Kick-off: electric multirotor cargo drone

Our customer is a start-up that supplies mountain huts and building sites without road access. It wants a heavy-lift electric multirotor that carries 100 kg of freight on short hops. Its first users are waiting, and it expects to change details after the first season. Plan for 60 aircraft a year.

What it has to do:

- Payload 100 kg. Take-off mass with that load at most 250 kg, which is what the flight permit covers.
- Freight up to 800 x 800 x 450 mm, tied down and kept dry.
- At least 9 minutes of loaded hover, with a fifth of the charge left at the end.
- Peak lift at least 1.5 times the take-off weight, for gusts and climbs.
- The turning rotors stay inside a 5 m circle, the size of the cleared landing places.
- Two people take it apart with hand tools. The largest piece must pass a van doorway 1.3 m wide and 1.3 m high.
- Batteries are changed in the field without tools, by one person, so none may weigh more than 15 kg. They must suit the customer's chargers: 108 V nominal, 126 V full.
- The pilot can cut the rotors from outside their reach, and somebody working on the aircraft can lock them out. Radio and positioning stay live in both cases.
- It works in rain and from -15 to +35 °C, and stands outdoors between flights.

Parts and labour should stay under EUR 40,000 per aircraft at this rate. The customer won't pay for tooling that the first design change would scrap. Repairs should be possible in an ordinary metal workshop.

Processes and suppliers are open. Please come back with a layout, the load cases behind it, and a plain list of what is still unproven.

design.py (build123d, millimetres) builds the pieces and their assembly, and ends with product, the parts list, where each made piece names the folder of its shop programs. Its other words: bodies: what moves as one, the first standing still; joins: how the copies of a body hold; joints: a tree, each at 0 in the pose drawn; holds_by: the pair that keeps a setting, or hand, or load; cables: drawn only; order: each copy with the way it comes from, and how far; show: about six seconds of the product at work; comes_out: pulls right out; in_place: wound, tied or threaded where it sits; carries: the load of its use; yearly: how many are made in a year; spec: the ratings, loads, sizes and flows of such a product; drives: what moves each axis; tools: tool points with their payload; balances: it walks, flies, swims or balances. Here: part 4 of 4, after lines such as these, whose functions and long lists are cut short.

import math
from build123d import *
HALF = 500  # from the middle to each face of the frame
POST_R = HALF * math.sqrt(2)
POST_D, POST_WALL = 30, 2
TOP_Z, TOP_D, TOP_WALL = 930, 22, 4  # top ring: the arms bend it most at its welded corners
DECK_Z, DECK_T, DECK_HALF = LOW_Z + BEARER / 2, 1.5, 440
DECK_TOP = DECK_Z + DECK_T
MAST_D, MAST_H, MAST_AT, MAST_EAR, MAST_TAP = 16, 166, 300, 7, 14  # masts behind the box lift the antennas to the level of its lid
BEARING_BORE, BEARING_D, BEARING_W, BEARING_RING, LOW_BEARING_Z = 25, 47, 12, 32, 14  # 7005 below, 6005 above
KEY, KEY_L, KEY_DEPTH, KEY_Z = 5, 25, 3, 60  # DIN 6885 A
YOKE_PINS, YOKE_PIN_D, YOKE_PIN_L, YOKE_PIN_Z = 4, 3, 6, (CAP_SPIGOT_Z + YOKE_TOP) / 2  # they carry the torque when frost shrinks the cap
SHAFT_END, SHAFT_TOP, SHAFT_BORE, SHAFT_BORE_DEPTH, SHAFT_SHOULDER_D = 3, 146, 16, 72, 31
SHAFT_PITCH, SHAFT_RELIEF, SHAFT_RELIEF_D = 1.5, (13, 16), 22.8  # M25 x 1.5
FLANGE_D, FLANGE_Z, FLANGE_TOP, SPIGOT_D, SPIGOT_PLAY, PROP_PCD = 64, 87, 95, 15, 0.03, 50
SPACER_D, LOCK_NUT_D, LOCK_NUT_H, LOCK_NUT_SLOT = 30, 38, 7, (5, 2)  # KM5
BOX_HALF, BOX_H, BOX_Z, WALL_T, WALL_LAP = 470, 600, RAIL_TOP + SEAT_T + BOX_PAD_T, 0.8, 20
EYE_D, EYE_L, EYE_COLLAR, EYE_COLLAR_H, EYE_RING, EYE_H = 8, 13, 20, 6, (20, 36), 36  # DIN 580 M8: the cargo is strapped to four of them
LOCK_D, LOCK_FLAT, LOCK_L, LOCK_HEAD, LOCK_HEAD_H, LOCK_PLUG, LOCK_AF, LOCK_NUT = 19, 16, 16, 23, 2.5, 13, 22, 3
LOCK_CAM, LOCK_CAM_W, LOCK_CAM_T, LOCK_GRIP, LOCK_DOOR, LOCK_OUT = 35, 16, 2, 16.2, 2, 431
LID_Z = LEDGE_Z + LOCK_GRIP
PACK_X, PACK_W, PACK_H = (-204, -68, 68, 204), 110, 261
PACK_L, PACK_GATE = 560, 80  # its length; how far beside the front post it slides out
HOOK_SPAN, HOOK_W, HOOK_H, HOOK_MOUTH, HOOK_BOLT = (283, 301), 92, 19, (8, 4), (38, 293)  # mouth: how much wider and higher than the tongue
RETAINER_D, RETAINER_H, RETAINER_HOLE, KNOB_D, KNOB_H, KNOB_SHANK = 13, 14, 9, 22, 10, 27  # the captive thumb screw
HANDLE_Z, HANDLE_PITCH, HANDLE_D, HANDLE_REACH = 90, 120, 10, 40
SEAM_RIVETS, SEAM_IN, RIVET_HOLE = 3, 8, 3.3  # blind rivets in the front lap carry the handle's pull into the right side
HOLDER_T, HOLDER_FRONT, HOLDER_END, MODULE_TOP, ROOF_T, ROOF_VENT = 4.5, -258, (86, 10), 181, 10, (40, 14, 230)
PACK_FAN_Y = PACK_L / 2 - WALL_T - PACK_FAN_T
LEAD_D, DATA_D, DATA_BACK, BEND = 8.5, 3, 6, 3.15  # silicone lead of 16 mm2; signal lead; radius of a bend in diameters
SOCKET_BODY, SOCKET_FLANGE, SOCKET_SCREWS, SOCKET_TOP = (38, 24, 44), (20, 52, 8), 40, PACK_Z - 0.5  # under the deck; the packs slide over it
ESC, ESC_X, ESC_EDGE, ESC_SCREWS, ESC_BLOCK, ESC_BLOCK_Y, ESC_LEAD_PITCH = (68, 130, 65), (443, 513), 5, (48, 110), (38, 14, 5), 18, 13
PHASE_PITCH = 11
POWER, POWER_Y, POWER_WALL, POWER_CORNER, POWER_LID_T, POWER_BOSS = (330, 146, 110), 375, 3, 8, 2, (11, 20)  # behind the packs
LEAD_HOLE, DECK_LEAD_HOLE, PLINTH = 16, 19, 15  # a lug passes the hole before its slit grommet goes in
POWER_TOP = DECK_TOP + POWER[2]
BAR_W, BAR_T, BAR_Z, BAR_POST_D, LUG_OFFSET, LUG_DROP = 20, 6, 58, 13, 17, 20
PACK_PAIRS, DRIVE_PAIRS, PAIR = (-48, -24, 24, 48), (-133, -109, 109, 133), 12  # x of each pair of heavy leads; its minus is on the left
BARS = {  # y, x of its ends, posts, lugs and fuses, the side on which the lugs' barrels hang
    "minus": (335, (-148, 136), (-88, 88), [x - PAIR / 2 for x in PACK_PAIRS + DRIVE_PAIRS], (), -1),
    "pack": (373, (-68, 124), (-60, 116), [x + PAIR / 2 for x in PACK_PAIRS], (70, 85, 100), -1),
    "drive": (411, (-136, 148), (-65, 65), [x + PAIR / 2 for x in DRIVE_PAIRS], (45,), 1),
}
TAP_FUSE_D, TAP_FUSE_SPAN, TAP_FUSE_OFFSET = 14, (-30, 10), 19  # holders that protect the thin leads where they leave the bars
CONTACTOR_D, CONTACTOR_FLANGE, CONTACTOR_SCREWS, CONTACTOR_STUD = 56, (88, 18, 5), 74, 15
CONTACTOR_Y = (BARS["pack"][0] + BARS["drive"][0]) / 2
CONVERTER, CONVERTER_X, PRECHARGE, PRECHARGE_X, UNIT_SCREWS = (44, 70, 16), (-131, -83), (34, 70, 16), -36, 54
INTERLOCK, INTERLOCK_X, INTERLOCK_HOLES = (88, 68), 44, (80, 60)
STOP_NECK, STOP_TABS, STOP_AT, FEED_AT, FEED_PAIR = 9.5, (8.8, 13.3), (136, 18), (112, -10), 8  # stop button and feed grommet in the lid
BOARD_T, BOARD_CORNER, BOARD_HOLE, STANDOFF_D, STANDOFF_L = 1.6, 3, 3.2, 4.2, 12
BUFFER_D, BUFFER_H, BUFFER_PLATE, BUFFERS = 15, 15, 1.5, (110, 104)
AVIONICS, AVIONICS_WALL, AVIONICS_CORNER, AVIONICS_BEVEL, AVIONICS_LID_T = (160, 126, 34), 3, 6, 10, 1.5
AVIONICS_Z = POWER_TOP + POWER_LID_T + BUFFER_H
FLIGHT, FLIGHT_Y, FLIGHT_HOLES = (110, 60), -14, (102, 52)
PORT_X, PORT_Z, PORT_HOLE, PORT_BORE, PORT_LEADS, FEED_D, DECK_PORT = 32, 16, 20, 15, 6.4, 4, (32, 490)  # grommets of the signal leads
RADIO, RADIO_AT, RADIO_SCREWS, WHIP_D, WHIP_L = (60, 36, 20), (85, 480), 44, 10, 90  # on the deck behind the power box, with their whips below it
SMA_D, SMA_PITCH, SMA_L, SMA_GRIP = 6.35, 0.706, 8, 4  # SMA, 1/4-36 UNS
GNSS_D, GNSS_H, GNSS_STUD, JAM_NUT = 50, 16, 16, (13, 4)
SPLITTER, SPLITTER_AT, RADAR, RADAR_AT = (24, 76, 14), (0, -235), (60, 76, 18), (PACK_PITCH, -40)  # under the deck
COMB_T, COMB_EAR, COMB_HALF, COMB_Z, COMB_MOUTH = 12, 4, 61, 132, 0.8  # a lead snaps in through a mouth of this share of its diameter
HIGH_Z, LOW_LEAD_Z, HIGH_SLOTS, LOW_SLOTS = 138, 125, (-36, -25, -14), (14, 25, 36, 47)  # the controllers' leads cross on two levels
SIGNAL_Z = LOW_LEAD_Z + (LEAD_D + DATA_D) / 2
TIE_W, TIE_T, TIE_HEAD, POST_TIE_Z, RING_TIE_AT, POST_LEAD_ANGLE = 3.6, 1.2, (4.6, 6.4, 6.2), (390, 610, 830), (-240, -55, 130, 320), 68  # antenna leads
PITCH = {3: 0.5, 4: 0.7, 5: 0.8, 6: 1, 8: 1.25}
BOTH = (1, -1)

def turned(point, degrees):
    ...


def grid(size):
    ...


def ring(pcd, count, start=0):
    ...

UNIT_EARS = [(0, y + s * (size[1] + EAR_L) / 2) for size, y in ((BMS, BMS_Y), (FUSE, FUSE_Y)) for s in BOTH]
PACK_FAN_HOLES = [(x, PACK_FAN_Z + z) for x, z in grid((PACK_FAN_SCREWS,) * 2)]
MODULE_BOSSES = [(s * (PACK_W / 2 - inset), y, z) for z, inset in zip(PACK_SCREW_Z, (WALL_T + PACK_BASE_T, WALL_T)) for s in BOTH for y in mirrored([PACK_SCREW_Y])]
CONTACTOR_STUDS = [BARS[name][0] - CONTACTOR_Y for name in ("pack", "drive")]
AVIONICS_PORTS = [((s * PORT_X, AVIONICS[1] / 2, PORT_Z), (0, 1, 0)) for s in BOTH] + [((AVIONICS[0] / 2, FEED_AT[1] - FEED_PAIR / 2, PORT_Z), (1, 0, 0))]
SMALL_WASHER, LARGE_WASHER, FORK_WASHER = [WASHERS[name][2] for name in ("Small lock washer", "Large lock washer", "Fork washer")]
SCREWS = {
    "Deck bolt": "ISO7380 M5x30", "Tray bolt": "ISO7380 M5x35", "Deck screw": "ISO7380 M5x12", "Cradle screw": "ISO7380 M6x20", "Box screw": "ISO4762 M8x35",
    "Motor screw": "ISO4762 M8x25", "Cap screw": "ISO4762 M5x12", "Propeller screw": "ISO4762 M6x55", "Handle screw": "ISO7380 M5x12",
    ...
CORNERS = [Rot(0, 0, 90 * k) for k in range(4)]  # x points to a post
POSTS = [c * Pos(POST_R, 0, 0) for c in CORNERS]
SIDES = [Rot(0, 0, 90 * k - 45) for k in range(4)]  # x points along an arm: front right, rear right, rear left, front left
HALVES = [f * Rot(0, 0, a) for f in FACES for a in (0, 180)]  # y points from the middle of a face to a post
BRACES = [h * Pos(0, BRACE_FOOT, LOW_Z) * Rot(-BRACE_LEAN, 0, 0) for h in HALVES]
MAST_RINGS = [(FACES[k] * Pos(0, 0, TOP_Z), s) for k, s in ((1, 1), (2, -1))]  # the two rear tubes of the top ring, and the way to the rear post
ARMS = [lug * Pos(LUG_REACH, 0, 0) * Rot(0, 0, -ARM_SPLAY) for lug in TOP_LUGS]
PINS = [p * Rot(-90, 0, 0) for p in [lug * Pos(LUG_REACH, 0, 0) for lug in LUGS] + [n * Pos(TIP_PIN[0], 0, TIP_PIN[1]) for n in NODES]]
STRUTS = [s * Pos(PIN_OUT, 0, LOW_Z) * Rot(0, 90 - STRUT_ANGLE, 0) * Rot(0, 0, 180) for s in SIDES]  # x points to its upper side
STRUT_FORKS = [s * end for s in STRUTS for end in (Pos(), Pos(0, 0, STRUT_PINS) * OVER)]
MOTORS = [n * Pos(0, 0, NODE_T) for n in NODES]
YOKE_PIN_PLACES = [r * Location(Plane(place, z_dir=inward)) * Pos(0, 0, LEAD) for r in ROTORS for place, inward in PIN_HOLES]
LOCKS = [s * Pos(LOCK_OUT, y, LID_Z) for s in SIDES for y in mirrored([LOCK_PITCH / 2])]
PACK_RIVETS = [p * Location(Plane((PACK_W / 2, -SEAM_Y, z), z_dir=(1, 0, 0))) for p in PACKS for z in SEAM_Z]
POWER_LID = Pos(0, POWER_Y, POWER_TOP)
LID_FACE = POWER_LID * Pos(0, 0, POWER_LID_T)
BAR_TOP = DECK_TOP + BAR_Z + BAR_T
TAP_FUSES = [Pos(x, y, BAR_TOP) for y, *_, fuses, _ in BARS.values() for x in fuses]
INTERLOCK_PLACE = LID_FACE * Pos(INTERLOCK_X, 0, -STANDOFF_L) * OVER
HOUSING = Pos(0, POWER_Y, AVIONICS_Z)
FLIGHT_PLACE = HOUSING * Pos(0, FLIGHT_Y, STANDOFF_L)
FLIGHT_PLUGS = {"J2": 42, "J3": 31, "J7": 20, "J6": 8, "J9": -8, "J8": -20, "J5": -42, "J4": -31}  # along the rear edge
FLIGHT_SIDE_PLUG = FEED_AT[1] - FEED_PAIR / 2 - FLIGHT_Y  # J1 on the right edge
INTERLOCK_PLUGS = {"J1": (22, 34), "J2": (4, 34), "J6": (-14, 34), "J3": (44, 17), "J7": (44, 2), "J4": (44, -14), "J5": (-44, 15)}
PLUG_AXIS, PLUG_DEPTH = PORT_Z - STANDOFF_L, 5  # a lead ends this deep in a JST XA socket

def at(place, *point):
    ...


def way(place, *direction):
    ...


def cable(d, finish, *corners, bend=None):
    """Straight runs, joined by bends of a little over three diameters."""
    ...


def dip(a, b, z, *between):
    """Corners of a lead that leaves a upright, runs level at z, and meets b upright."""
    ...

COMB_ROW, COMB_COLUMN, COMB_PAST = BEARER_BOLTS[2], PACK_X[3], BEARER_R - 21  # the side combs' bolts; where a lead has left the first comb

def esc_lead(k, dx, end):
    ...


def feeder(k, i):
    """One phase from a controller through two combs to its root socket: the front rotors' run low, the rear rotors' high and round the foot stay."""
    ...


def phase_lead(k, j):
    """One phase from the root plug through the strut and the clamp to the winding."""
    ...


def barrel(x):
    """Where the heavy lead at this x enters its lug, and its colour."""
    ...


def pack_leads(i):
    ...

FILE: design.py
def from_flight_board(plug, outer, upper):
    """Corners from a plug on the rear edge of the board to a hole of its grommet; that hole's x and height."""
    x, edge = FLIGHT_PLUGS[plug], FLIGHT[1] / 2
    port, z = math.copysign(PORT_X + (outer - 0.5) * PORT_LEADS, x), AVIONICS_Z + PORT_Z + (upper - 0.5) * PORT_LEADS
    return [at(FLIGHT_PLACE, x, edge, PLUG_AXIS), at(FLIGHT_PLACE, x, edge + 10, PLUG_AXIS), (port, POWER_Y + AVIONICS[1] / 2 - 14, z)], port, z


def down_to_deck(plug, outer, upper, level):
    (corners, x, z), y = from_flight_board(plug, outer, upper), DECK_PORT[1] + (upper - 0.5) * PORT_LEADS
    return [*corners, (x, y, z), (x, y, level)]


def controller_leads(k):
    """The supply pair runs low through two combs; the signal lead lies on its plus."""
    s, outer, leads = BOTH[k > 1], k in (0, 3), []
    for i in (2 * outer, 2 * outer + 1):
        x, y = COMB_COLUMN - LOW_SLOTS[3 - i], COMB_ROW + LOW_SLOTS[i]
        start, (end, colour) = esc_lead(k, s * (-1, 1)[i % 2] * ESC_LEAD_PITCH, 1), barrel(s * (DRIVE_PAIRS[2 + outer] + (i % 2 - 0.5) * PAIR))
        plan = [(s * x, y) for x, y in ((403 + 8 * i, y), (COMB_PAST, y), (x, 80 + PHASE_PITCH * i), (x, 174 + 2 * i), (abs(end.X), 270 + 3 * i))]
        leads.append(cable(LEAD_D, colour, *dip(start, end, LOW_LEAD_Z, *plan)))
        if colour == "red":
            block = esc_lead(k, 0, 1)
            leads.append(cable(DATA_D, "grey", *down_to_deck(f"J{k + 2}", True, outer, SIGNAL_Z), *[(*p, SIGNAL_Z) for p in [(end.X, 345), *plan[::-1]]],
                               (block.X, block.Y, SIGNAL_Z), block))
    return leads


def antenna_lead(i):
    tube, s = MAST_RINGS[i]
    corners, x, low = from_flight_board(("J7", "J8")[i], False, True)
    post, tied = tuple(at(POSTS[1], *turned(((POST_D + DATA_D) / 2, 0), -s * POST_LEAD_ANGLE), 0))[:2], (TOP_D + DATA_D) / 2
    mast = s * (MAST_D / 2 + DATA_D - MAST_AT)
    return cable(DATA_D, "black", *corners, (x, 500, low), (s * 19, 680, low), (s * 18, post[1], low + 20), (*post, low + 45), (*post, TOP_Z - 45),
                 at(tube, 18, s * (HALF - 20), -10), at(tube, 8, s * (HALF - 45), 17), at(tube, 0, s * 375, 17), at(tube, 0, s * 345, tied), at(tube, 0, mast, tied),
                 at(tube, 0, mast, MAST_H + JAM_NUT[1]))


def box_leads():
    under = lambda x, y, z=-CONVERTER[2]: at(POWER_LID, x, y, z)
    plug = lambda name, out=-PLUG_DEPTH: at(INTERLOCK_PLACE, *[v + out * int(2 * v / size) for v, size in zip(INTERLOCK_PLUGS[name], INTERLOCK)], PLUG_AXIS)
    level, leads = plug("J1").Z - POWER_TOP, []
    for name, x, lane in (("J1", CONVERTER_X[0], 52), ("J2", CONVERTER_X[1], 48.5), ("J6", PRECHARGE_X, 45)):
        leads.append(cable(2, "grey", under(x, -CONVERTER[1] / 2, level + 3), under(x, -lane, level), plug(name, lane - INTERLOCK[1] / 2), plug(name)))
    fuses = [at(fuse, 0, TAP_FUSE_OFFSET, TAP_FUSE_SPAN[1]) for fuse in TAP_FUSES]
    screws = [Vector(x, BARS["minus"][0], BAR_TOP + 5.3 + SMALL_WASHER) for x in BARS["minus"][3][-2:]]
    first, second = CONVERTER_X[0] + 11, CONVERTER_X[1]
    for x, y, turn, lane, end in ((first, 23, -140, 36, fuses[0]), (second, 17, -145, 41, fuses[1]), (PRECHARGE_X, 11, -150, 46, fuses[2]),
                                  (PRECHARGE_X, 5, -155, 55, fuses[3]), (first, -20, -140, -40, screws[0]), (second, -14, -145, -46, screws[1])):
        loop = [(turn, y), (turn, lane)] + [(end.X - (0 if y > 0 else 20), lane)] * (abs(end.Y - POWER_Y - lane) > 1)
        leads.append(cable(2, "red" if y > 0 else "black", *dip(under(x, y), end, BAR_TOP + 20, *[(a, POWER_Y + b) for a, b in loop])))
    coil, tab, feed, stop = plug("J5", 11), under(STOP_AT[0] - STOP_TABS[0] / 2, STOP_AT[1] - STOP_TABS[1] / 2, -32), FEED_AT[1] - FEED_PAIR / 2, plug("J4", 26)
    loop, receiver = [(95, coil.Y), (95, 378), (58, 378)], (FEED_AT[0] - 12, RADIO_AT[1], DECK_TOP + RADIO[2])
    radio, x, z = from_flight_board("J9", False, False)
    return leads + [
        cable(2.5, "grey", plug("J5"), *dip(coil, (INTERLOCK_X, CONTACTOR_Y, DECK_TOP + 42), BAR_TOP + 14, *loop), (CONTACTOR_D / 2, CONTACTOR_Y, DECK_TOP + 42)),
        cable(2.5, "yellow", plug("J4"), *dip(stop, tab, POWER_TOP - 43)),
        cable(FEED_D, "grey", plug("J3"), under(FEED_AT[0], feed, level), at(HOUSING, FEED_AT[0], feed, PORT_Z),
              at(FLIGHT_PLACE, FLIGHT[0] / 2 - PLUG_DEPTH, FLIGHT_SIDE_PLUG, PLUG_AXIS)),
        cable(FEED_D, "yellow", plug("J7"), *dip(under(FEED_AT[0], feed + FEED_PAIR, level), receiver, POWER_TOP + 20)),
        cable(DATA_D, "grey", *radio, (x, 468, z), (x, 468, 250), (15 - RADIO_AT[0], RADIO_AT[1], 215), (15 - RADIO_AT[0], RADIO_AT[1], DECK_TOP + RADIO[2])),
        cable(DATA_D, "blue", *down_to_deck("J6", False, False, 116), (26, 340, 116), (0, 290, 116), (0, 220, COMB_Z), (0, -182, COMB_Z), (0, -182, 161),
              (0, SPLITTER_AT[1] + SPLITTER[1] / 2, 161)),
        cable(DATA_D, "blue", (SPLITTER[0] / 2, -208, 161), (RADAR_AT[0], -208, 161), (RADAR_AT[0], -178, 144), (RADAR_AT[0], -125, 144), (RADAR_AT[0], -95, 159),
              (RADAR_AT[0], RADAR_AT[1] - RADAR[1] / 2, 159)),
    ]


CABLES = [*[c for k in range(4) for j in (-1, 0, 1) for c in (feeder(k, j + 1), phase_lead(k, j))], *[c for k in range(4) for c in pack_leads(k) + controller_leads(k)],
          antenna_lead(0), antenna_lead(1), *box_leads()]


# ---------------------------------------------------------------- pieces, joins and order
def one(name, k, count=4):
    """The k-th copy, counted from 0 and round the frame."""
    return f"{name}-{k % count + 1}"


def some(name, count, group=0, skip=0):
    return [f"{name}-{skip + group * count + k + 1}" for k in range(count)]


def made(material, finish, *names, **more):
    return {n: {"folder": n.lower().replace(" ", "_"), "material": material, "finish": finish, **more} for n in names}


def bought(what, material, finish, grams, *threads, **more):
    return {"bought": what, "material": material, "finish": finish, "grams": grams, **({"threads": list(threads)} if threads else {}), **more}


def thread(d, start, end, male=False, pitch=None):
    return {"male": male, "d": d, "pitch": pitch or PITCH[d], "from": list(start), "to": list(end)}


def tapped(d, points, start, end):
    return [thread(d, (*p, start), (*p, end)) for p in points]


METALLIC, ORANGE, RED, BLACK = "#8a8c90 aluminium", "#d9860b paint", "#c8102e paint", "black paint"
HUNG = tapped(4, [(0, s * UNIT_SCREWS / 2) for s in BOTH], 0, -10)
STATOR = "frameless outrunner motor 137 x 46, 36 slots, 42 poles, 29 KV, 75 N m, 300 A peak"
THRUST, RADIAL = "angular contact ball bearing 7005 2RS, 25 x 47 x 12", "deep groove ball bearing 6005 2RS C4, 25 x 47 x 12"
LOCK, STOP = "cam lock 19 x 16, ramped cam 35, 2 keys, keyed alike", "emergency stop button 16 mm, 30 mm head, twist release, 2 NC"
BUFFER = "silicone gel buffer mount 15 x 15 M4, 1 N/mm, two studs 10 mm"  # four of them tune the avionics to 13 Hz, under the rotors' 22 to 61
MODULE = "lithium-ion battery module 30S4P of tabless 21700 cells, 108 V 20 Ah, 240 A peak, potted cell ends, with thermistors and M4 brass inserts"
RIVET = "blind rivet ISO 15977 3.2 x 6, black aluminium with a steel mandrel, for two sheets of 0.8"
CONTACTS = "2 power contacts 8 mm at 18 mm, 300 A peak, and 4 signal contacts, keyed, touch-proof"
RADIO_THREADS = [*tapped(4, [(s * RADIO_SCREWS / 2, 0) for s in BOTH], 0, 10), thread(SMA_D, (0, 0, 0), (0, 0, -SMA_L), True, SMA_PITCH)]
PIECES = {
    **made("aluminium 6061-T6", METALLIC, "Post", "Post collar", "Foot", "Foot stay", "Foot web", "Knee brace", "V brace", "Bottom ring tube", "Top ring tube",
           "Cargo rail", "Rail bush", "Lashing tab", "Top sleeve", "Bottom sleeve", "Frame lug", "Deck bearer", "Pack bearer", "Deck tab", "Corner gusset",
           "Antenna mast", "Arm fork", "Arm tube", "Tip node", "Tip lug", "Strut", "Strut fork", "Cradle beam", "Cradle seat", "Box pad"),
    **made("stainless steel 303", "stainless steel", "Lug bush"),
    **made("PET", "black plastic", "Pack mat"),
    **made("foam", "black rubber", "Foot pad", "Lid gasket", "Avionics gasket"),
    **made("rubber EPDM", "black rubber", "Hood grommet"),
    **made("aluminium 5052-H32", "#3a3634 paint", "Deck"),
    **made("aluminium 6061-T6", "black anodised", "Motor base", "Avionics housing"),
    **made("aluminium 7075-T6", "black anodised", "Bell cap", "Clamp plate"),
    **made("alloy steel 42CrMo4", "zinc steel", "Motor shaft"),
    **made("stainless steel 303", "stainless steel", "Bearing spacer"),
    **made("structural steel S355", BLACK, "Rotor yoke"),
    **made("aluminium 5052-H32", ORANGE, "Box wall", "Box floor", "Box lid", "Lock plate"),
    **made("aluminium 6061-T6", ORANGE, "Long beam", "Short beam", "Box bush", "Floor rib", "Lid ledge", "Lid rib"),

    **made("aluminium 5052-H32", BLACK, "Pack tray", "Pack base", "Pack wall", "Pack front wall"),
    **made("aluminium 5052-H32", RED, "Pack cover", "Controller base"),
    **made("aluminium 5052-H32", "black anodised", "Power lid", "Avionics lid"),
    # the power box is printed in a flame-retardant grade and its pores are sealed
    **made("PA12", "black plastic", "Cable comb", "Side comb", "Phase clamp", "Window liner", "Pack hook", "Lead hood", "Power box"),
    **made("copper", "tin", "Minus busbar", "Pack busbar", "Drive busbar"),
    **made("FR4", "green", "Interlock board", "Flight board"),
    **made("aluminium 6061-T6", "aluminium", "Strap plate"),
    **{name: {"bought": size} for name, size in SCREWS.items()},
    "Deck nut": {"bought": "ISO7040 M5"}, "Fork nut": {"bought": "ISO7040 M8"}, "Terminal nut": {"bought": "ISO7040 M8"}, "Small nut": {"bought": "ISO10511 M4"},
    "Clinch nut": {"bought": "CLINCH M6"}, "Board standoff": {"bought": f"STANDOFF M3x{STANDOFF_L}"}, "Jam nut": {"bought": "ISO4035 M8"},
    "Fitted bolt": bought("shoulder screw 10 x 25, M8, ISO 7379, A2", "stainless steel 304", "stainless steel", 30, thread(8, (0, 0, -2.8), (0, 0, -13), True)),
    "Small lock washer": bought("wedge-lock washer pair 6.5 x 10.8 x 1.8, stainless", "stainless steel 316", "stainless steel", 0.8),
    "Large lock washer": bought("wedge-lock washer pair 8.7 x 13.5 x 2.5, stainless", "stainless steel 316", "stainless steel", 1.6),
    "Fork washer": bought("thick washer 8.4 x 16 x 3, A2", "stainless steel 304", "stainless steel", 3.4),
    "Lashing eye": bought("eye bolt DIN 580 M8, zinc-plated", "zinc steel", "zinc steel", 50, thread(EYE_D, (0, 0, 0), (0, 0, -EYE_L), True)),
    "Lid pull": bought("recessed pull 96 x 40 x 20, closed", "ABS", ORANGE, 18),
    "Pack handle": bought("bow handle 10 mm, 120 mm centres, M5", "aluminium", "black anodised", 38, *tapped(5, [(0, s * HANDLE_PITCH / 2) for s in BOTH], 0, 14)),
    "Rivet body": bought(RIVET, "aluminium AlMg3.5", BLACK, 0.16, set=True), "Rivet mandrel": bought(RIVET, "mild steel", "zinc steel", 0.18),
    "Pack strap": bought("flat strap handle with a spring steel core, 180 mm centres", "PVC", "black plastic", 24),
    "Pack foot screw": bought("captive thumb screw M6 x 27, knob 22 mm with a detent", "aluminium", "black anodised", 14,
                              thread(6, (0, 0, 12 - KNOB_SHANK), (0, 0, -KNOB_SHANK), True)),
    "Screw retainer": bought("self-clinching retainer with lifting spring for a captive screw M6", "stainless steel 303", "blackened steel", 7),
    "Pack fan": bought("fan 80 x 80 x 25, 12 V 9 W, 135 m3/h, IP68", "PBT-GF30 V0", "black plastic", 110),
    "Yoke pin": bought("slotted spring pin ISO 8752 3 x 6, stainless", "stainless spring steel 301", "stainless steel", 0.2),
    "Post tie": bought("cable tie 3.6 wide, UV-stabilised nylon, round the post", "PA6", "black plastic", 0.7, flexible=True),
    "Ring tie": bought("cable tie 3.6 wide, UV-stabilised nylon, round the top ring", "PA6", "black plastic", 0.5, flexible=True),
    "Bearer sleeve": bought("aluminium spacer 8 x 5.3 x 18.5", "aluminium", "aluminium", 1.4),
    "Stator key": bought("parallel key DIN6885 A 5 x 5 x 25, steel C45", "steel C45", "bright steel", 4.7),
    "Stator core": bought(STATOR, "electrical steel M270-35A", "dark green paint", 1550),
    "Stator winding": bought(STATOR, "copper", "copper", 750),
    "Magnet ring": bought(STATOR, "neodymium magnet", "nickel", 440),
    "Thrust bearing outer": bought(THRUST, "bearing steel 100Cr6", "bright steel", 55),
    "Thrust bearing inner": bought(THRUST, "bearing steel 100Cr6", "bright steel", 25),
    "Top bearing outer": bought(RADIAL, "bearing steel 100Cr6", "bright steel", 53), "Top bearing inner": bought(RADIAL, "bearing steel 100Cr6", "bright steel", 25),
    "Tab washer": bought("tab washer MB5, DIN 5406, 25 x 42 x 1.25", "steel DC01", "bright steel", 6),
    "Shaft nut": bought("slotted nut KM5, DIN 981, M25 x 1.5", "zinc steel", "zinc steel", 28,
                        thread(BEARING_BORE, (0, 0, 0), (0, 0, LOCK_NUT_H), pitch=SHAFT_PITCH)),
    "Propeller CCW": bought("carbon propeller 61 x 24 inch, two blades, anticlockwise", "carbon fibre", "#3c3e42 plastic", 950),
    "Propeller CW": bought("carbon propeller 61 x 24 inch, two blades, clockwise", "carbon fibre", "#3c3e42 plastic", 950),
    "Lock barrel": bought(LOCK, "zinc die-cast", ORANGE, 17.6, thread(LOCK_D, (0, 0, 0), (0, 0, -LOCK_L), True, 1)),
    "Lock cam": bought(LOCK, "zinc die-cast", "zinc steel", 22.5),
    "Lock ring": bought(LOCK, "zinc steel", "zinc steel", 3.2, thread(LOCK_D, (0, 0, -LOCK_DOOR), (0, 0, -LOCK_DOOR - LOCK_NUT), pitch=1)),
    "Cell block": bought(MODULE, "lithium-ion cells", "#2f6fb0 plastic", 8050),
    "Cell holder": bought(MODULE, "PC-ABS V0", "black plastic", 630,
                          *[thread(4, (x, y, z), (x - math.copysign(11, x), y, z)) for x, y, z in MODULE_BOSSES], *tapped(4, UNIT_EARS, MODULE_TOP, MODULE_TOP - 9),
                          *[thread(4, (x, PACK_FAN_Y, z), (x, PACK_FAN_Y - HOLDER_END[1], z)) for x, z in PACK_FAN_HOLES]),
    "Management board": bought("battery protection and management board (BMS) 30S, 150 A, 300 A peak, CAN, 12 V fan output", "aluminium", "aluminium", 210),
    "Pack fuse": bought("fuse 160 A 150 V DC, slow, in its holder", "PBT-GF30 V0", "white plastic", 60),
    "Tap fuse": bought("fuse 6.3 x 32, 4 A 250 V DC, breaks 10 kA, in a holder with an M6 tab", "PBT-GF30 V0", "black plastic", 14),
    "Pack socket": bought(f"angled, self-draining panel socket, {CONTACTS}", "PBT-GF30 V0", "black plastic", 65,
                          *tapped(4, [(0, s * SOCKET_SCREWS / 2) for s in BOTH], DECK_Z - SOCKET_TOP, DECK_Z - SOCKET_TOP - SOCKET_FLANGE[2])),
    "Pack plug": bought(f"latching plug, {CONTACTS}", "PBT-GF30 V0", "grey plastic", 35),
    "Speed controller": bought("brushless speed controller (ESC) 30S 150 V, 150 A, 300 A peak, field-oriented, potted, with heat sink and fan", "aluminium",
                               "#b4b4b2 paint", 1100, *tapped(4, grid(ESC_SCREWS), 0, 10)),
    "Root socket": bought("panel socket, 3 contacts 8 mm, 300 A peak, keyed", "PBT-GF30 V0", "dark grey plastic", 45),
    "Root plug": bought("angled locking plug, 3 contacts 8 mm, 300 A peak, keyed", "PBT-GF30 V0", "dark grey plastic", 65),
    "Bus splitter": bought("CAN bus splitter, six ways, potted", "PA6", "black plastic", 30, *HUNG),
    "Radar altimeter": bought("radar altimeter 24 GHz, 5 V 1.5 W, CAN", "PC", "black plastic", 90, *HUNG),
    "Converter": bought("DC-DC converter 43 to 160 V in, 12 V 5 A out, potted, with locking plugs", "aluminium", "aluminium", 110, *HUNG),
    "Precharge unit": bought("precharge unit 150 V: 47 ohm 50 W resistor and 12 V relay, potted, with locking plugs", "aluminium", "brass", 75, *HUNG),
    "Contactor": bought("sealed DC contactor 500 A, 1200 A for 30 s, coil 12 V 0.3 A, with auxiliary contact", "PBT-GF30 V0", "black plastic", 380,
                        *[thread(8, (0, y, BAR_Z - PLINTH), (0, y, BAR_Z - PLINTH + CONTACTOR_STUD + 2), True) for y in CONTACTOR_STUDS]),
    "Cable lug": bought("tubular cable lug 16 mm2 M6, angled 90 degrees, tinned", "copper", "tin", 9),
    "Stop body": bought(STOP, "PA6", "black plastic", 5, thread(16, (0, 0, -0.5), (0, 0, -STOP_NECK), True, 1)),
    "Stop head": bought(STOP, "PA6", "red plastic", 6),
    "Stop ring": bought(STOP, "PA6", "grey plastic", 1.5, thread(16, (0, 0, -POWER_LID_T), (0, 0, -POWER_LID_T - 3.9), pitch=1)),
    "Stop contacts": bought(STOP, "PA6", "grey plastic", 5),
    "Buffer foot": bought(BUFFER, "zinc steel", "zinc steel", 2.9, thread(4, (0, 0, 0), (0, 0, -10), True)),
    "Buffer rubber": bought(BUFFER, "silicone", "grey rubber", 2.4),
    "Buffer head": bought(BUFFER, "zinc steel", "zinc steel", 2.9, thread(4, (0, 0, BUFFER_H), (0, 0, BUFFER_H + 10), True)),
    "Radio modem": bought("telemetry radio modem 900 MHz, 5 V 2 W, IP67, SMA socket", "aluminium", "aluminium", 60, *RADIO_THREADS),
    "Stop receiver": bought("remote emergency stop receiver 900 MHz, 12 V 1 W, latching relay, IP67, SMA socket", "aluminium", "yellow paint", 60, *RADIO_THREADS),
    "Radio antenna": bought("whip antenna 900 MHz, SMA plug", "TPE", "black rubber", 12, thread(SMA_D, (0, 0, 0), (0, 0, SMA_GRIP), pitch=SMA_PITCH)),
    "Positioning antenna": bought("RTK GNSS patch antenna with receiver and compass, 5 V 0.5 W, M8 stud", "PC", "light grey plastic", 45,
                                  thread(8, (0, 0, 0), (0, 0, -GNSS_STUD), True)),
    "Panel grommet": bought("push-in grommet with a lead-in cone, hole 20 mm, bore 15 mm, panel 1.5 mm", "rubber", "black rubber", 1.7, flexible=True),
    "Housing grommet": bought("slit sealing grommet, hole 20 mm, panel 3 mm, for 4 leads of 3 mm", "rubber", "black rubber", 3, flexible=True),
    "Feed grommet": bought("slit sealing grommet, hole 20 mm, panel 3 mm, for 1 lead of 4 mm", "rubber", "black rubber", 3, flexible=True),
    "Lid grommet": bought("slit sealing grommet, hole 20 mm, panel 2 mm, for 2 leads of 4 mm", "rubber", "black rubber", 2.7, flexible=True),
    "Lead grommet": bought("slit sealing grommet, hole 16 mm, panel 3 mm, for 1 lead of 8.5 mm", "rubber", "black rubber", 1.3, flexible=True),
    "Power seal": bought("silicone sponge cord 3 x 3, spliced into a ring", "foam", "grey rubber", 3),
    "Breather": bought("self-adhesive membrane vent 14 mm on a polyester carrier, IP67", "PET", "white plastic", 0.1),
}
PIECES["Motor shaft"]["threads"] = [thread(BEARING_BORE, (0, 0, SHAFT_END), (0, 0, SHAFT_RELIEF[0]), True, SHAFT_PITCH),
                                    *tapped(6, ring(PROP_PCD, 6), FLANGE_TOP, FLANGE_Z), *tapped(5, ring(PROP_PCD, 3, 30), FLANGE_TOP, FLANGE_Z)]


def joins_of_quarter(k):
    """Frame, arms, cradle and floor beams are TIG welded, the thin sheets of the box are spot welded."""
    n = lambda name, step=0: one(name, k + step)
    welds = [(n("Post"), n(other)) for other in ("Post collar", "Foot", "Foot web", "Lashing tab")] + [(n("Foot stay"), n(other)) for other in ("Foot", "Foot web",
        "Deck bearer")]
    welds += [(n("Bottom sleeve"), n("Bottom ring tube")), (one("Frame lug", 8 + k, 12), n("Bottom sleeve")), (n("Top ring tube"), n("Top ring tube", 1)),
              (n("Tip lug"), n("Tip node"))]
    for j in (0, 1):  # toward the post on either side
        two = lambda name: one(name, 2 * k + j, 8)
        welds += [(n("Bottom ring tube"), other) for other in (n("Post collar", -j), n("Deck bearer", -j), n("Corner gusset", -j), two("Knee brace"), two("V brace"),
            two("Deck tab"))]
        welds += [(n("Post", -j), other) for other in (two("Knee brace"), n("Cargo rail"), n("Top ring tube"))]
        welds += [(n("Cargo rail"), two("V brace")), (n("Cargo rail"), two("Rail bush")), (n("Top ring tube"), two("V brace")), (n("Top ring tube"), two("Top sleeve")),
                  (two("Frame lug"), two("Top sleeve"))]
        welds += [(two("Arm tube"), two("Arm fork")), (two("Arm tube"), n("Tip node")), (n("Strut"), two("Strut fork")), (n("Cradle seat"), n("Cradle beam", -j))]
    beam = one("Short beam", k // 2) if k % 2 else "Long beam-1"
    welds += [(n("Box wall"), other) for other in (n("Box wall", 1), n("Lid ledge"), "Box floor-1")] + [(n("Box bush"), beam), (n("Box pad"), n("Cradle seat"))]
    welds += [(n("Lid ledge"), n("Lid ledge", 1)), *[(plate, "Box lid-1") for plate in some("Lock plate", 2, k)]]
    glued = [(n("Foot pad"), n("Foot")), (n("Lid gasket"), n("Lid ledge")), (n("Hood grommet"), n("Lead hood")), (n("Top bearing outer"), n("Motor base")),
             (n("Cell block"), n("Cell holder")), (n("Stator core"), n("Motor base")), (n("Magnet ring"), n("Rotor yoke"))]
    glued += [(one("Window liner", j, 8), one("Strut fork", j, 8)) for j in (2 * k, 2 * k + 1)]
    # the two plugs hold by their contact springs and a latch of their own
    pressed = [(n("Bell cap"), n("Rotor yoke")), (n("Pack plug"), n("Pack socket")), (n("Root plug"), n("Root socket")), (one("Lug bush", 12 + k, 16), n("Tip lug")),
               (one("Board standoff", k, 8), "Power lid-1"), (one("Board standoff", 4 + k, 8), "Avionics housing-1")]
    pressed += [(n("Thrust bearing outer"), n("Motor base")), (n("Thrust bearing inner"), n("Motor shaft")), (n("Top bearing inner"), n("Motor shaft")),
                (n("Screw retainer"), n("Pack base")), (n("Clinch nut"), "Deck-1")]
    pressed += [(pin, n(seat)) for pin in some("Yoke pin", YOKE_PINS, k) for seat in ("Rotor yoke", "Bell cap")]
    return [[a, b, how] for how, pairs in (("weld", welds), ("glue", glued), ("press", pressed)) for a, b in pairs]


JOINS = [
    *[join for k in range(4) for join in joins_of_quarter(k)],
    *[[bearer, f"Deck bearer-{k}", "weld"] for bearer in some("Pack bearer", 2) for k in (1, 3)],
    *[[f"Antenna mast-{k}", f"Top ring tube-{k + 1}", "weld"] for k in (1, 2)],
    *[[beam, "Long beam-1", "weld"] for beam in some("Short beam", 2)],
    *[[rib, beam, "weld"] for k, beam in enumerate(some("Short beam", 2)) for rib in some("Floor rib", 4, k)],
    *[[beam, "Box floor-1", "glue"] for beam in ["Long beam-1", *some("Short beam", 2), *some("Floor rib", 8)]],
    *[[mat, tray, "glue"] for mat, tray in zip(some("Pack mat", 2), some("Pack tray", 2))],
    ["Power seal-1", "Power box-1", "glue"], ["Breather-1", "Avionics lid-1", "glue"],
    *[[rib, "Box lid-1", "weld"] for rib in some("Lid rib", 2)],
    *[[pull, "Box lid-1", "glue"] for pull in some("Lid pull", 2)],
    *[[mandrel, body, "crimp"] for mandrel, body in zip(some("Rivet mandrel", len(PACK_RIVETS)), some("Rivet body", len(PACK_RIVETS)))],
    *[[bush, lug, "press"] for bush, lug in zip(some("Lug bush", 12), some("Frame lug", 12))],
    *[[tie, "Post-2", "tie"] for tie in some("Post tie", 3)],
    *[[tie, f"Top ring tube-{k + 2}", "tie"] for k in (0, 1) for tie in some("Ring tie", 4, k)],
    *[[grommet, panel, "snap"] for panel, grommets in (("Deck-1", some("Panel grommet", 2)), ("Power box-1", some("Lead grommet", 16)), ("Power lid-1", ["Lid grommet-1"]),
                                                       ("Avionics housing-1", [*some("Housing grommet", 2), "Feed grommet-1"])) for grommet in grommets],
]
ABOVE, BELOW = (0, 0, 1), (0, 0, -1)


def put(names, source=ABOVE, travel=40, **more):
    return {"put": [names] if isinstance(names, str) else names, "from": list(source), "travel": travel, **more}


def group(name, steps, source=ABOVE, travel=100, **more):
    return [{"group": name, "steps": steps}, put("@" + name, source, travel, **more)]


def frame_steps():
    steps = [put(some("Deck bearer", 4))]
    for k, side in enumerate(SIDES):
        tube = [put(one("Bottom ring tube", k)), put(one("Bottom sleeve", k), way(side, 0, 1, 0), HALF + 20), put(one("Frame lug", 8 + k, 12), way(side, 1, 0, 0))]
        steps += group(f"bottom tube {k + 1}", tube, way(side, 1, 0, 0), 40)
    steps.append(put(some("Post collar", 4)))
    steps += [put(some("Pack bearer", 2)), put(some("Deck tab", 8)), put(some("Corner gusset", 4)), put(some("Post", 4), travel=200)]
    for k, corner in enumerate(CORNERS):
        steps += group(f"foot {k + 1}", [put(one("Foot", k)), put(one("Foot stay", k), way(corner, -1, 0, 0))], BELOW, 60)
        steps += [put(one("Foot web", k), way(corner, 0, 1, 0), 30), put(one("Lashing tab", k), way(corner, 1, 0, 0))]
    steps += [put(one("Knee brace", j, 8), way(half, 0, -1, -1), 30) for j, half in enumerate(HALVES)]
    steps += [put(one("Cargo rail", k), travel=480) for k in range(4)] + [put(some("Rail bush", 8))]
    steps += [put(one("V brace", j, 8), way(brace, 0, 0, 1), 420) for j, brace in enumerate(BRACES)]
    for k, side in enumerate(SIDES):
        tube = [put(one("Top ring tube", k))]
        for j in (2 * k, 2 * k + 1):
            tube += [put(one("Top sleeve", j, 8), way(HALVES[j], 0, 1, 0), 150), put(one("Frame lug", j, 12), way(side, 1, 0, 0))]
        steps += group(f"top tube {k + 1}", tube, travel=40)
    return steps + [put(some("Antenna mast", 2)), *[put(one("Lug bush", j, 16), way(PINS[j], 0, 0, 1), 15) for j in range(12)], put(some("Foot pad", 4), BELOW, 10)]


def deck_steps():
    deck = [put("Deck-1"), put(some("Clinch nut", 4), BELOW, 10), put(some("Panel grommet", 2), travel=10), put("Bus splitter-1", BELOW), put(some("Unit screw", 2)),
            put(["Stop receiver-1", "Radio modem-1"]), put(some("Unit screw", 4, skip=2), BELOW, 15),
            put(some("Controller base", 2)), put(some("Speed controller", 4)), put(some("Controller screw", 16), BELOW, 20),
            put(some("Root socket", 4)), put(some("Root screw", 8)), put(some("Small nut", 8), BELOW, 15)]
    grommets = [put(name, along, 10) for name, (_, along) in zip([*some("Housing grommet", 2), "Feed grommet-1"], AVIONICS_PORTS)]
    lid = [put("Power lid-1"), put(some("Board standoff", 4), travel=15), put("Lid grommet-1", travel=10), put([*some("Converter", 2), "Precharge unit-1"], BELOW),
           put(some("Unit screw", 6, skip=16)),
           put("Interlock board-1", BELOW), put(some("Board screw", 4), BELOW, 10), put(["Stop body-1", "Stop head-1"]), put("Stop ring-1", BELOW, 15),
           put("Stop contacts-1", BELOW),
           put([name for part in ("foot", "rubber", "head") for name in some("Buffer " + part, 4)]), put(some("Small nut", 4, skip=8), BELOW, 15),
           *group("avionics", [put("Avionics housing-1"), put(some("Board standoff", 4, 1), BELOW, 15), *grommets, put("Flight board-1"), put(some("Board screw", 4, 1))],
                  travel=20),
           put(some("Small nut", 4, skip=12), travel=45), put("Avionics gasket-1", travel=20), put("Avionics lid-1", travel=20), put("Breather-1", travel=10),
           put(some("Avionics screw", 4), travel=15)]
    over_webs = [{"put": [f"Deck nut-{45 + k}"], "path": [(0, 0, -8), [16 * v for v in way(corner, 0, 1, 0)], (0, 0, -130)]} for k, corner in enumerate(CORNERS)]
    return [*group("deck", deck, travel=820), put(some("Pack tray", 2)), put(some("Pack hook", 4)), put("Power box-1"), put(some("Deck bolt", 18)),
            put(some("Deck screw", 16)), put(some("Tray bolt", 14)), put(some("Bearer sleeve", 24), BELOW, 30), put(some("Cable comb", 2) + some("Side comb", 8), BELOW),
            put(some("Deck nut", 44), BELOW, 20), *over_webs, put(["Radar altimeter-1", *some("Pack socket", 4)], BELOW), put(some("Unit screw", 10, skip=6)),
            put(some("Radio antenna", 2), BELOW, 15), put(some("Pack mat", 2)), put(some("Lead grommet", 16), travel=15),
            put("Contactor-1", travel=110), put(some("Power box screw", 2)),
            put(["Minus busbar-1", "Pack busbar-1", "Drive busbar-1"], travel=60), put(some("Power box screw", 6, skip=2)), put(some("Terminal nut", 2)),
            put(some("Cable lug", 16) + some("Tap fuse", 4), travel=80), put(some("Small lock washer", 20, skip=32)), put(some("Lug screw", 20)),
            put("Power seal-1", travel=10), *group("power lid", lid, travel=45), put(some("Power box screw", 8, skip=8), travel=20)]


def pack_steps(i):
    """To change a pack, pull its plug, undo its thumb screw and slide it out by its handle beside the front post; an outer pack follows the inner one."""
    n, front, rear = lambda name: one(name, i), (0, -1, 0), (0, 1, 0)
    sideways = lambda skip: [put(some("Pack screw", 2, skip=8 * i + skip + 2 * j), (s, 0, 0), 15) for j, s in enumerate(BOTH)]
    wall = [put(n("Pack front wall")), put(n("Pack handle"), front), put(some("Handle screw", 2, i), rear, 20)]
    cover = [put(n("Pack cover")), put(n("Lead hood"), front), put(some("Hood screw", 2, i), rear, 20), put(n("Hood grommet"), BELOW, 10),
             put(n("Pack strap")), put(some("Strap screw", 2, i)), put(some("Strap plate", 2, i), BELOW, 100), put(some("Small nut", 2, i, 16), BELOW, 100)]
    steps = [put(n("Pack base")), put(n("Screw retainer"), travel=10), put([n("Cell holder"), n("Cell block")]), put([n("Management board"), n("Pack fuse")]),
             put(some("Pack screw", 4, i, 32)), put(n("Pack wall"), travel=190), *group(f"pack front {i + 1}", wall, travel=190), *sideways(0),
             put(some("Rivet body", SEAM_RIVETS, i) + some("Rivet mandrel", SEAM_RIVETS, i), (1, 0, 0), 15),
             put(n("Pack fan"), travel=110), put(some("Fan screw", 4, i), rear), *group(f"pack cover {i + 1}", cover, travel=40), *sideways(4)]
    way_out = [(0, HOOK_SPAN[0] - HOOK_SPAN[1], 0), (math.copysign(PACK_GATE, PACK_X[i]) - PACK_X[i], 0, 0), (0, -POST_R - HOOK_SPAN[1] - POST_D, 0)]
    return [{"group": f"pack {i + 1}", "steps": steps}, {"put": [f"@pack {i + 1}"], "path": way_out}, put(n("Pack foot screw"), travel=30), put(n("Pack plug"), travel=25)]


def arm_steps(k):
    n = lambda name: one(name, k)
    bolt = lambda j: [put(one("Fitted bolt", j, 16), way(PINS[j], 0, 0, 1), 42), *[put(one(name, j, 16), way(PINS[j], 0, 0, -1), 15) for name in ("Fork washer", "Fork nut")]]
    arm = [put(n("Tip node")), put(n("Tip lug"), BELOW, 45)]
    for j in (2 * k, 2 * k + 1):
        arm += [put(one(name, j, 8), way(ARMS[j], -1, 0, 0), 90) for name in ("Arm tube", "Arm fork")]
    arm.append(put(one("Lug bush", 12 + k, 16), way(PINS[12 + k], 0, 0, 1), 15))
    strut = [put(n("Strut")), *[put(one("Strut fork", j, 8), way(STRUT_FORKS[j], 0, 0, -1)) for j in (2 * k, 2 * k + 1)]]
    strut += [put(one("Window liner", j, 8), way(STRUT_FORKS[j], 1, 0, 0), 15) for j in (2 * k, 2 * k + 1)]
    pins = [put(f"Yoke pin-{j + 1}", way(YOKE_PIN_PLACES[j], 0, 0, -1), 10) for j in range(YOKE_PINS * k, YOKE_PINS * (k + 1))]
    bell = [put(n("Rotor yoke")), put(n("Magnet ring"), travel=70), put(n("Bell cap")), *pins, put(n("Motor shaft"), BELOW, 125), put(some("Cap screw", 3, k), travel=20)]
    motor = [put(n("Motor base")), put(n("Stator key"), way(SIDES[k], 1, 0, 0), 10), put([n("Stator core"), n("Stator winding")], travel=60),
             put([n("Thrust bearing outer"), n("Thrust bearing inner")], BELOW), put(n("Bearing spacer"), travel=65),
             put([n("Top bearing outer"), n("Top bearing inner")]),
             *group(f"bell {k + 1}", bell), put(n("Tab washer"), BELOW, 25), put(n("Shaft nut"), BELOW, 25)]
    return [*group(f"arm {k + 1}", arm, way(SIDES[k], 1, 0, 0), 40), *bolt(2 * k), *bolt(2 * k + 1), *group(f"motor {k + 1}", motor, travel=20),
            put(some("Large lock washer", 4, k), BELOW, 50), put(some("Motor screw", 4, k), BELOW, 50), put(n("Phase clamp"), BELOW), put(some("Clamp screw", 2, k), BELOW),
            *group(f"strut {k + 1}", strut, way(STRUTS[k], -1, 0, 0), 60), *bolt(8 + k), *bolt(12 + k), put(n("Root plug"), travel=20)]


def cargo_steps():
    cradle = [put(some("Cradle beam", 4)), put(some("Cradle seat", 4)), put(some("Box pad", 4))]
    screws = [{"put": some("Cradle screw", 2, k), "path": [(0, 0, 25), [80 * v for v in way(side, 1, 0, 0)]]} for k, side in enumerate(SIDES)]
    eyes = [{"put": [one("Lashing eye", k)], "path": [(0, 0, 20), [-60 * v for v in way(side, 1, 0, 0)], (0, 0, BOX_H)]} for k, side in enumerate(SIDES)]
    cross = [put("Long beam-1"), put(some("Short beam", 2)), put(some("Box bush", 4)), put(some("Floor rib", 8))]
    box = [put("Box floor-1"), *[put(one("Box wall", k), travel=40) for k in range(4)], *[put(one("Lid ledge", k)) for k in range(4)],
           *group("floor beams", cross, BELOW, 40), *eyes, *[put(one("Lid gasket", k)) for k in range(4)]]
    lid = [put("Box lid-1"), put(some("Lid rib", 2) + some("Lock plate", len(LOCKS)), BELOW), put(some("Lid pull", 2) + some("Lock barrel", len(LOCKS))),
           put(some("Lock ring", len(LOCKS)), BELOW, 20), put(some("Lock cam", len(LOCKS)), BELOW, 30)]
    return [*group("cradle", cradle, travel=500, turn={"at": [0, 0, 0], "axis": [0, 0, 1], "angle": 30}), put(some("Small lock washer", 8, skip=24), travel=25),
            *screws, *group("cargo box", box, travel=460), put(some("Large lock washer", 4, skip=16), BELOW),
            put(some("Box screw", 4), BELOW, 120), *group("lid", lid)]


PROPELLERS = [one("Propeller " + ("CCW", "CW")[k % 2], k // 2) for k in range(4)]
ROTOR_PARTS = ("Motor shaft", "Bell cap", "Rotor yoke", "Magnet ring", "Thrust bearing inner", "Top bearing inner", "Bearing spacer", "Tab washer", "Shaft nut",
               "Clamp plate")
ROTOR_FIXINGS = {"Cap screw": 3, "Propeller screw": 6, "Small lock washer": 6, "Yoke pin": YOKE_PINS}
ROTOR_NAMES, LOCK_NAMES = [f"rotor {k}" for k in (1, 2, 3, 4)], [f"lock {k + 1}" for k in range(len(LOCKS))]
PAYLOAD, RPM, THRUST_PEAK = 100, 2439, 1000

product = {
    "name": "Heavy-lift cargo quadcopter",
    "yearly": 60,
    "pieces": PIECES,
    "bodies": {
        "frame": ["Deck-1"],
        **{name: [*[one(p, k) for p in ROTOR_PARTS], PROPELLERS[k], *[c for piece, count in ROTOR_FIXINGS.items() for c in some(piece, count, k)]]
           for k, name in enumerate(ROTOR_NAMES)},
        "lid": ["Box lid-1", *some("Lid rib", 2), *some("Lid pull", 2), *[c for part in ("plate", "barrel", "ring") for c in some("Lock " + part, len(LOCKS))]],
        **{name: [one("Lock cam", k, len(LOCKS))] for k, name in enumerate(LOCK_NAMES)},
        "stop": ["Stop head-1"],
    },
    "joins": JOINS,
    "joints": [
        *[{"name": name, "type": "hinge", "on": "frame", "moves": name, "at": at(MOTORS[k], 0, 0, KEY_Z), "axis": [0, 0, BOTH[k % 2]]}
          for k, name in enumerate(ROTOR_NAMES)],
        {"name": "lid", "type": "slide", "on": "frame", "moves": "lid", "at": [0, 0, LID_Z], "axis": ABOVE, "range": [0, 150], "comes_out": True, "holds_by": "hand"},
        # the lid is laid on with its cams open, as drawn; for flight a quarter turn puts them under the ledges. The keys, which come out only then, are left off
        *[{"name": name, "type": "hinge", "on": "lid", "moves": name, "at": LOCKS[k].position, "axis": BELOW, "range": [0, 90],
           "holds_by": [one("Lock cam", k, len(LOCKS)), one("Lock barrel", k, len(LOCKS))]} for k, name in enumerate(LOCK_NAMES)],
        {"name": "stop", "type": "slide", "on": "frame", "moves": "stop", "at": at(LID_FACE, *STOP_AT, 27), "axis": BELOW, "range": [0, 4],
         "holds_by": ["Stop head-1", "Stop body-1"]},
    ],
    # 29 rpm a volt is 0.33 N m an ampere: 48 N m within the controller's steady 150 A, where loaded hover asks 44 at 1830 rpm. The iron saturates at 75 N m, which
    # turns the propeller at 2390 rpm and lifts 930 N; that takes 88 V, and the packs then give 94 V, or 89 V when only the reserve is left
    "drives": [{"joint": name, "by": [one("Stator core", k), one("Magnet ring", k)], "rated": 48, "peak": 75, "speed": 6 * RPM, "brake": False}
               for k, name in enumerate(ROTOR_NAMES)],
    "tools": [{"on": "Box floor-1", "at": [0, 0, BOX_Z + BOX_H / 2], "payload_kg": PAYLOAD}],
    "balances": True,
    "carries": [{"on": ["Box floor-1"], "newtons": 9.81 * PAYLOAD}],
    "cables": CABLES,
    "order": [
        *frame_steps(), *deck_steps(), *[step for k in range(4) for step in arm_steps(k)], *cargo_steps(),
        *[step for k in (1, 2) for step in group(f"antenna {k}", [put(f"Positioning antenna-{k}"), put(f"Jam nut-{k}", BELOW, 20)], travel=20)],
        {"put": some("Post tie", 3) + some("Ring tie", 8), "in_place": "tied"},
        put(PROPELLERS, travel=50), put(some("Clamp plate", 4)), put(some("Small lock washer", 24)), put(some("Propeller screw", 24), travel=60),
        *[step for i in (0, 3, 1, 2) for step in pack_steps(i)],
    ],
    "show": [
        {"move": {"lid": 150}, "seconds": 0.7},
        {"move": {"lid": 0}, "seconds": 0.7},
        {"move": {name: 90 for name in LOCK_NAMES}, "seconds": 0.4},
        {"move": {name: 360 for name in ROTOR_NAMES}, "seconds": 1.5},
        {"move": {name: 2400 for name in ROTOR_NAMES}, "seconds": 3, "steady": True},
    ],
    "spec": {"grams": 105000, "volts": 108, "loads": [{"on": node, "newtons": THRUST_PEAK, "way": ABOVE} for node in some("Tip node", 4)]},
}
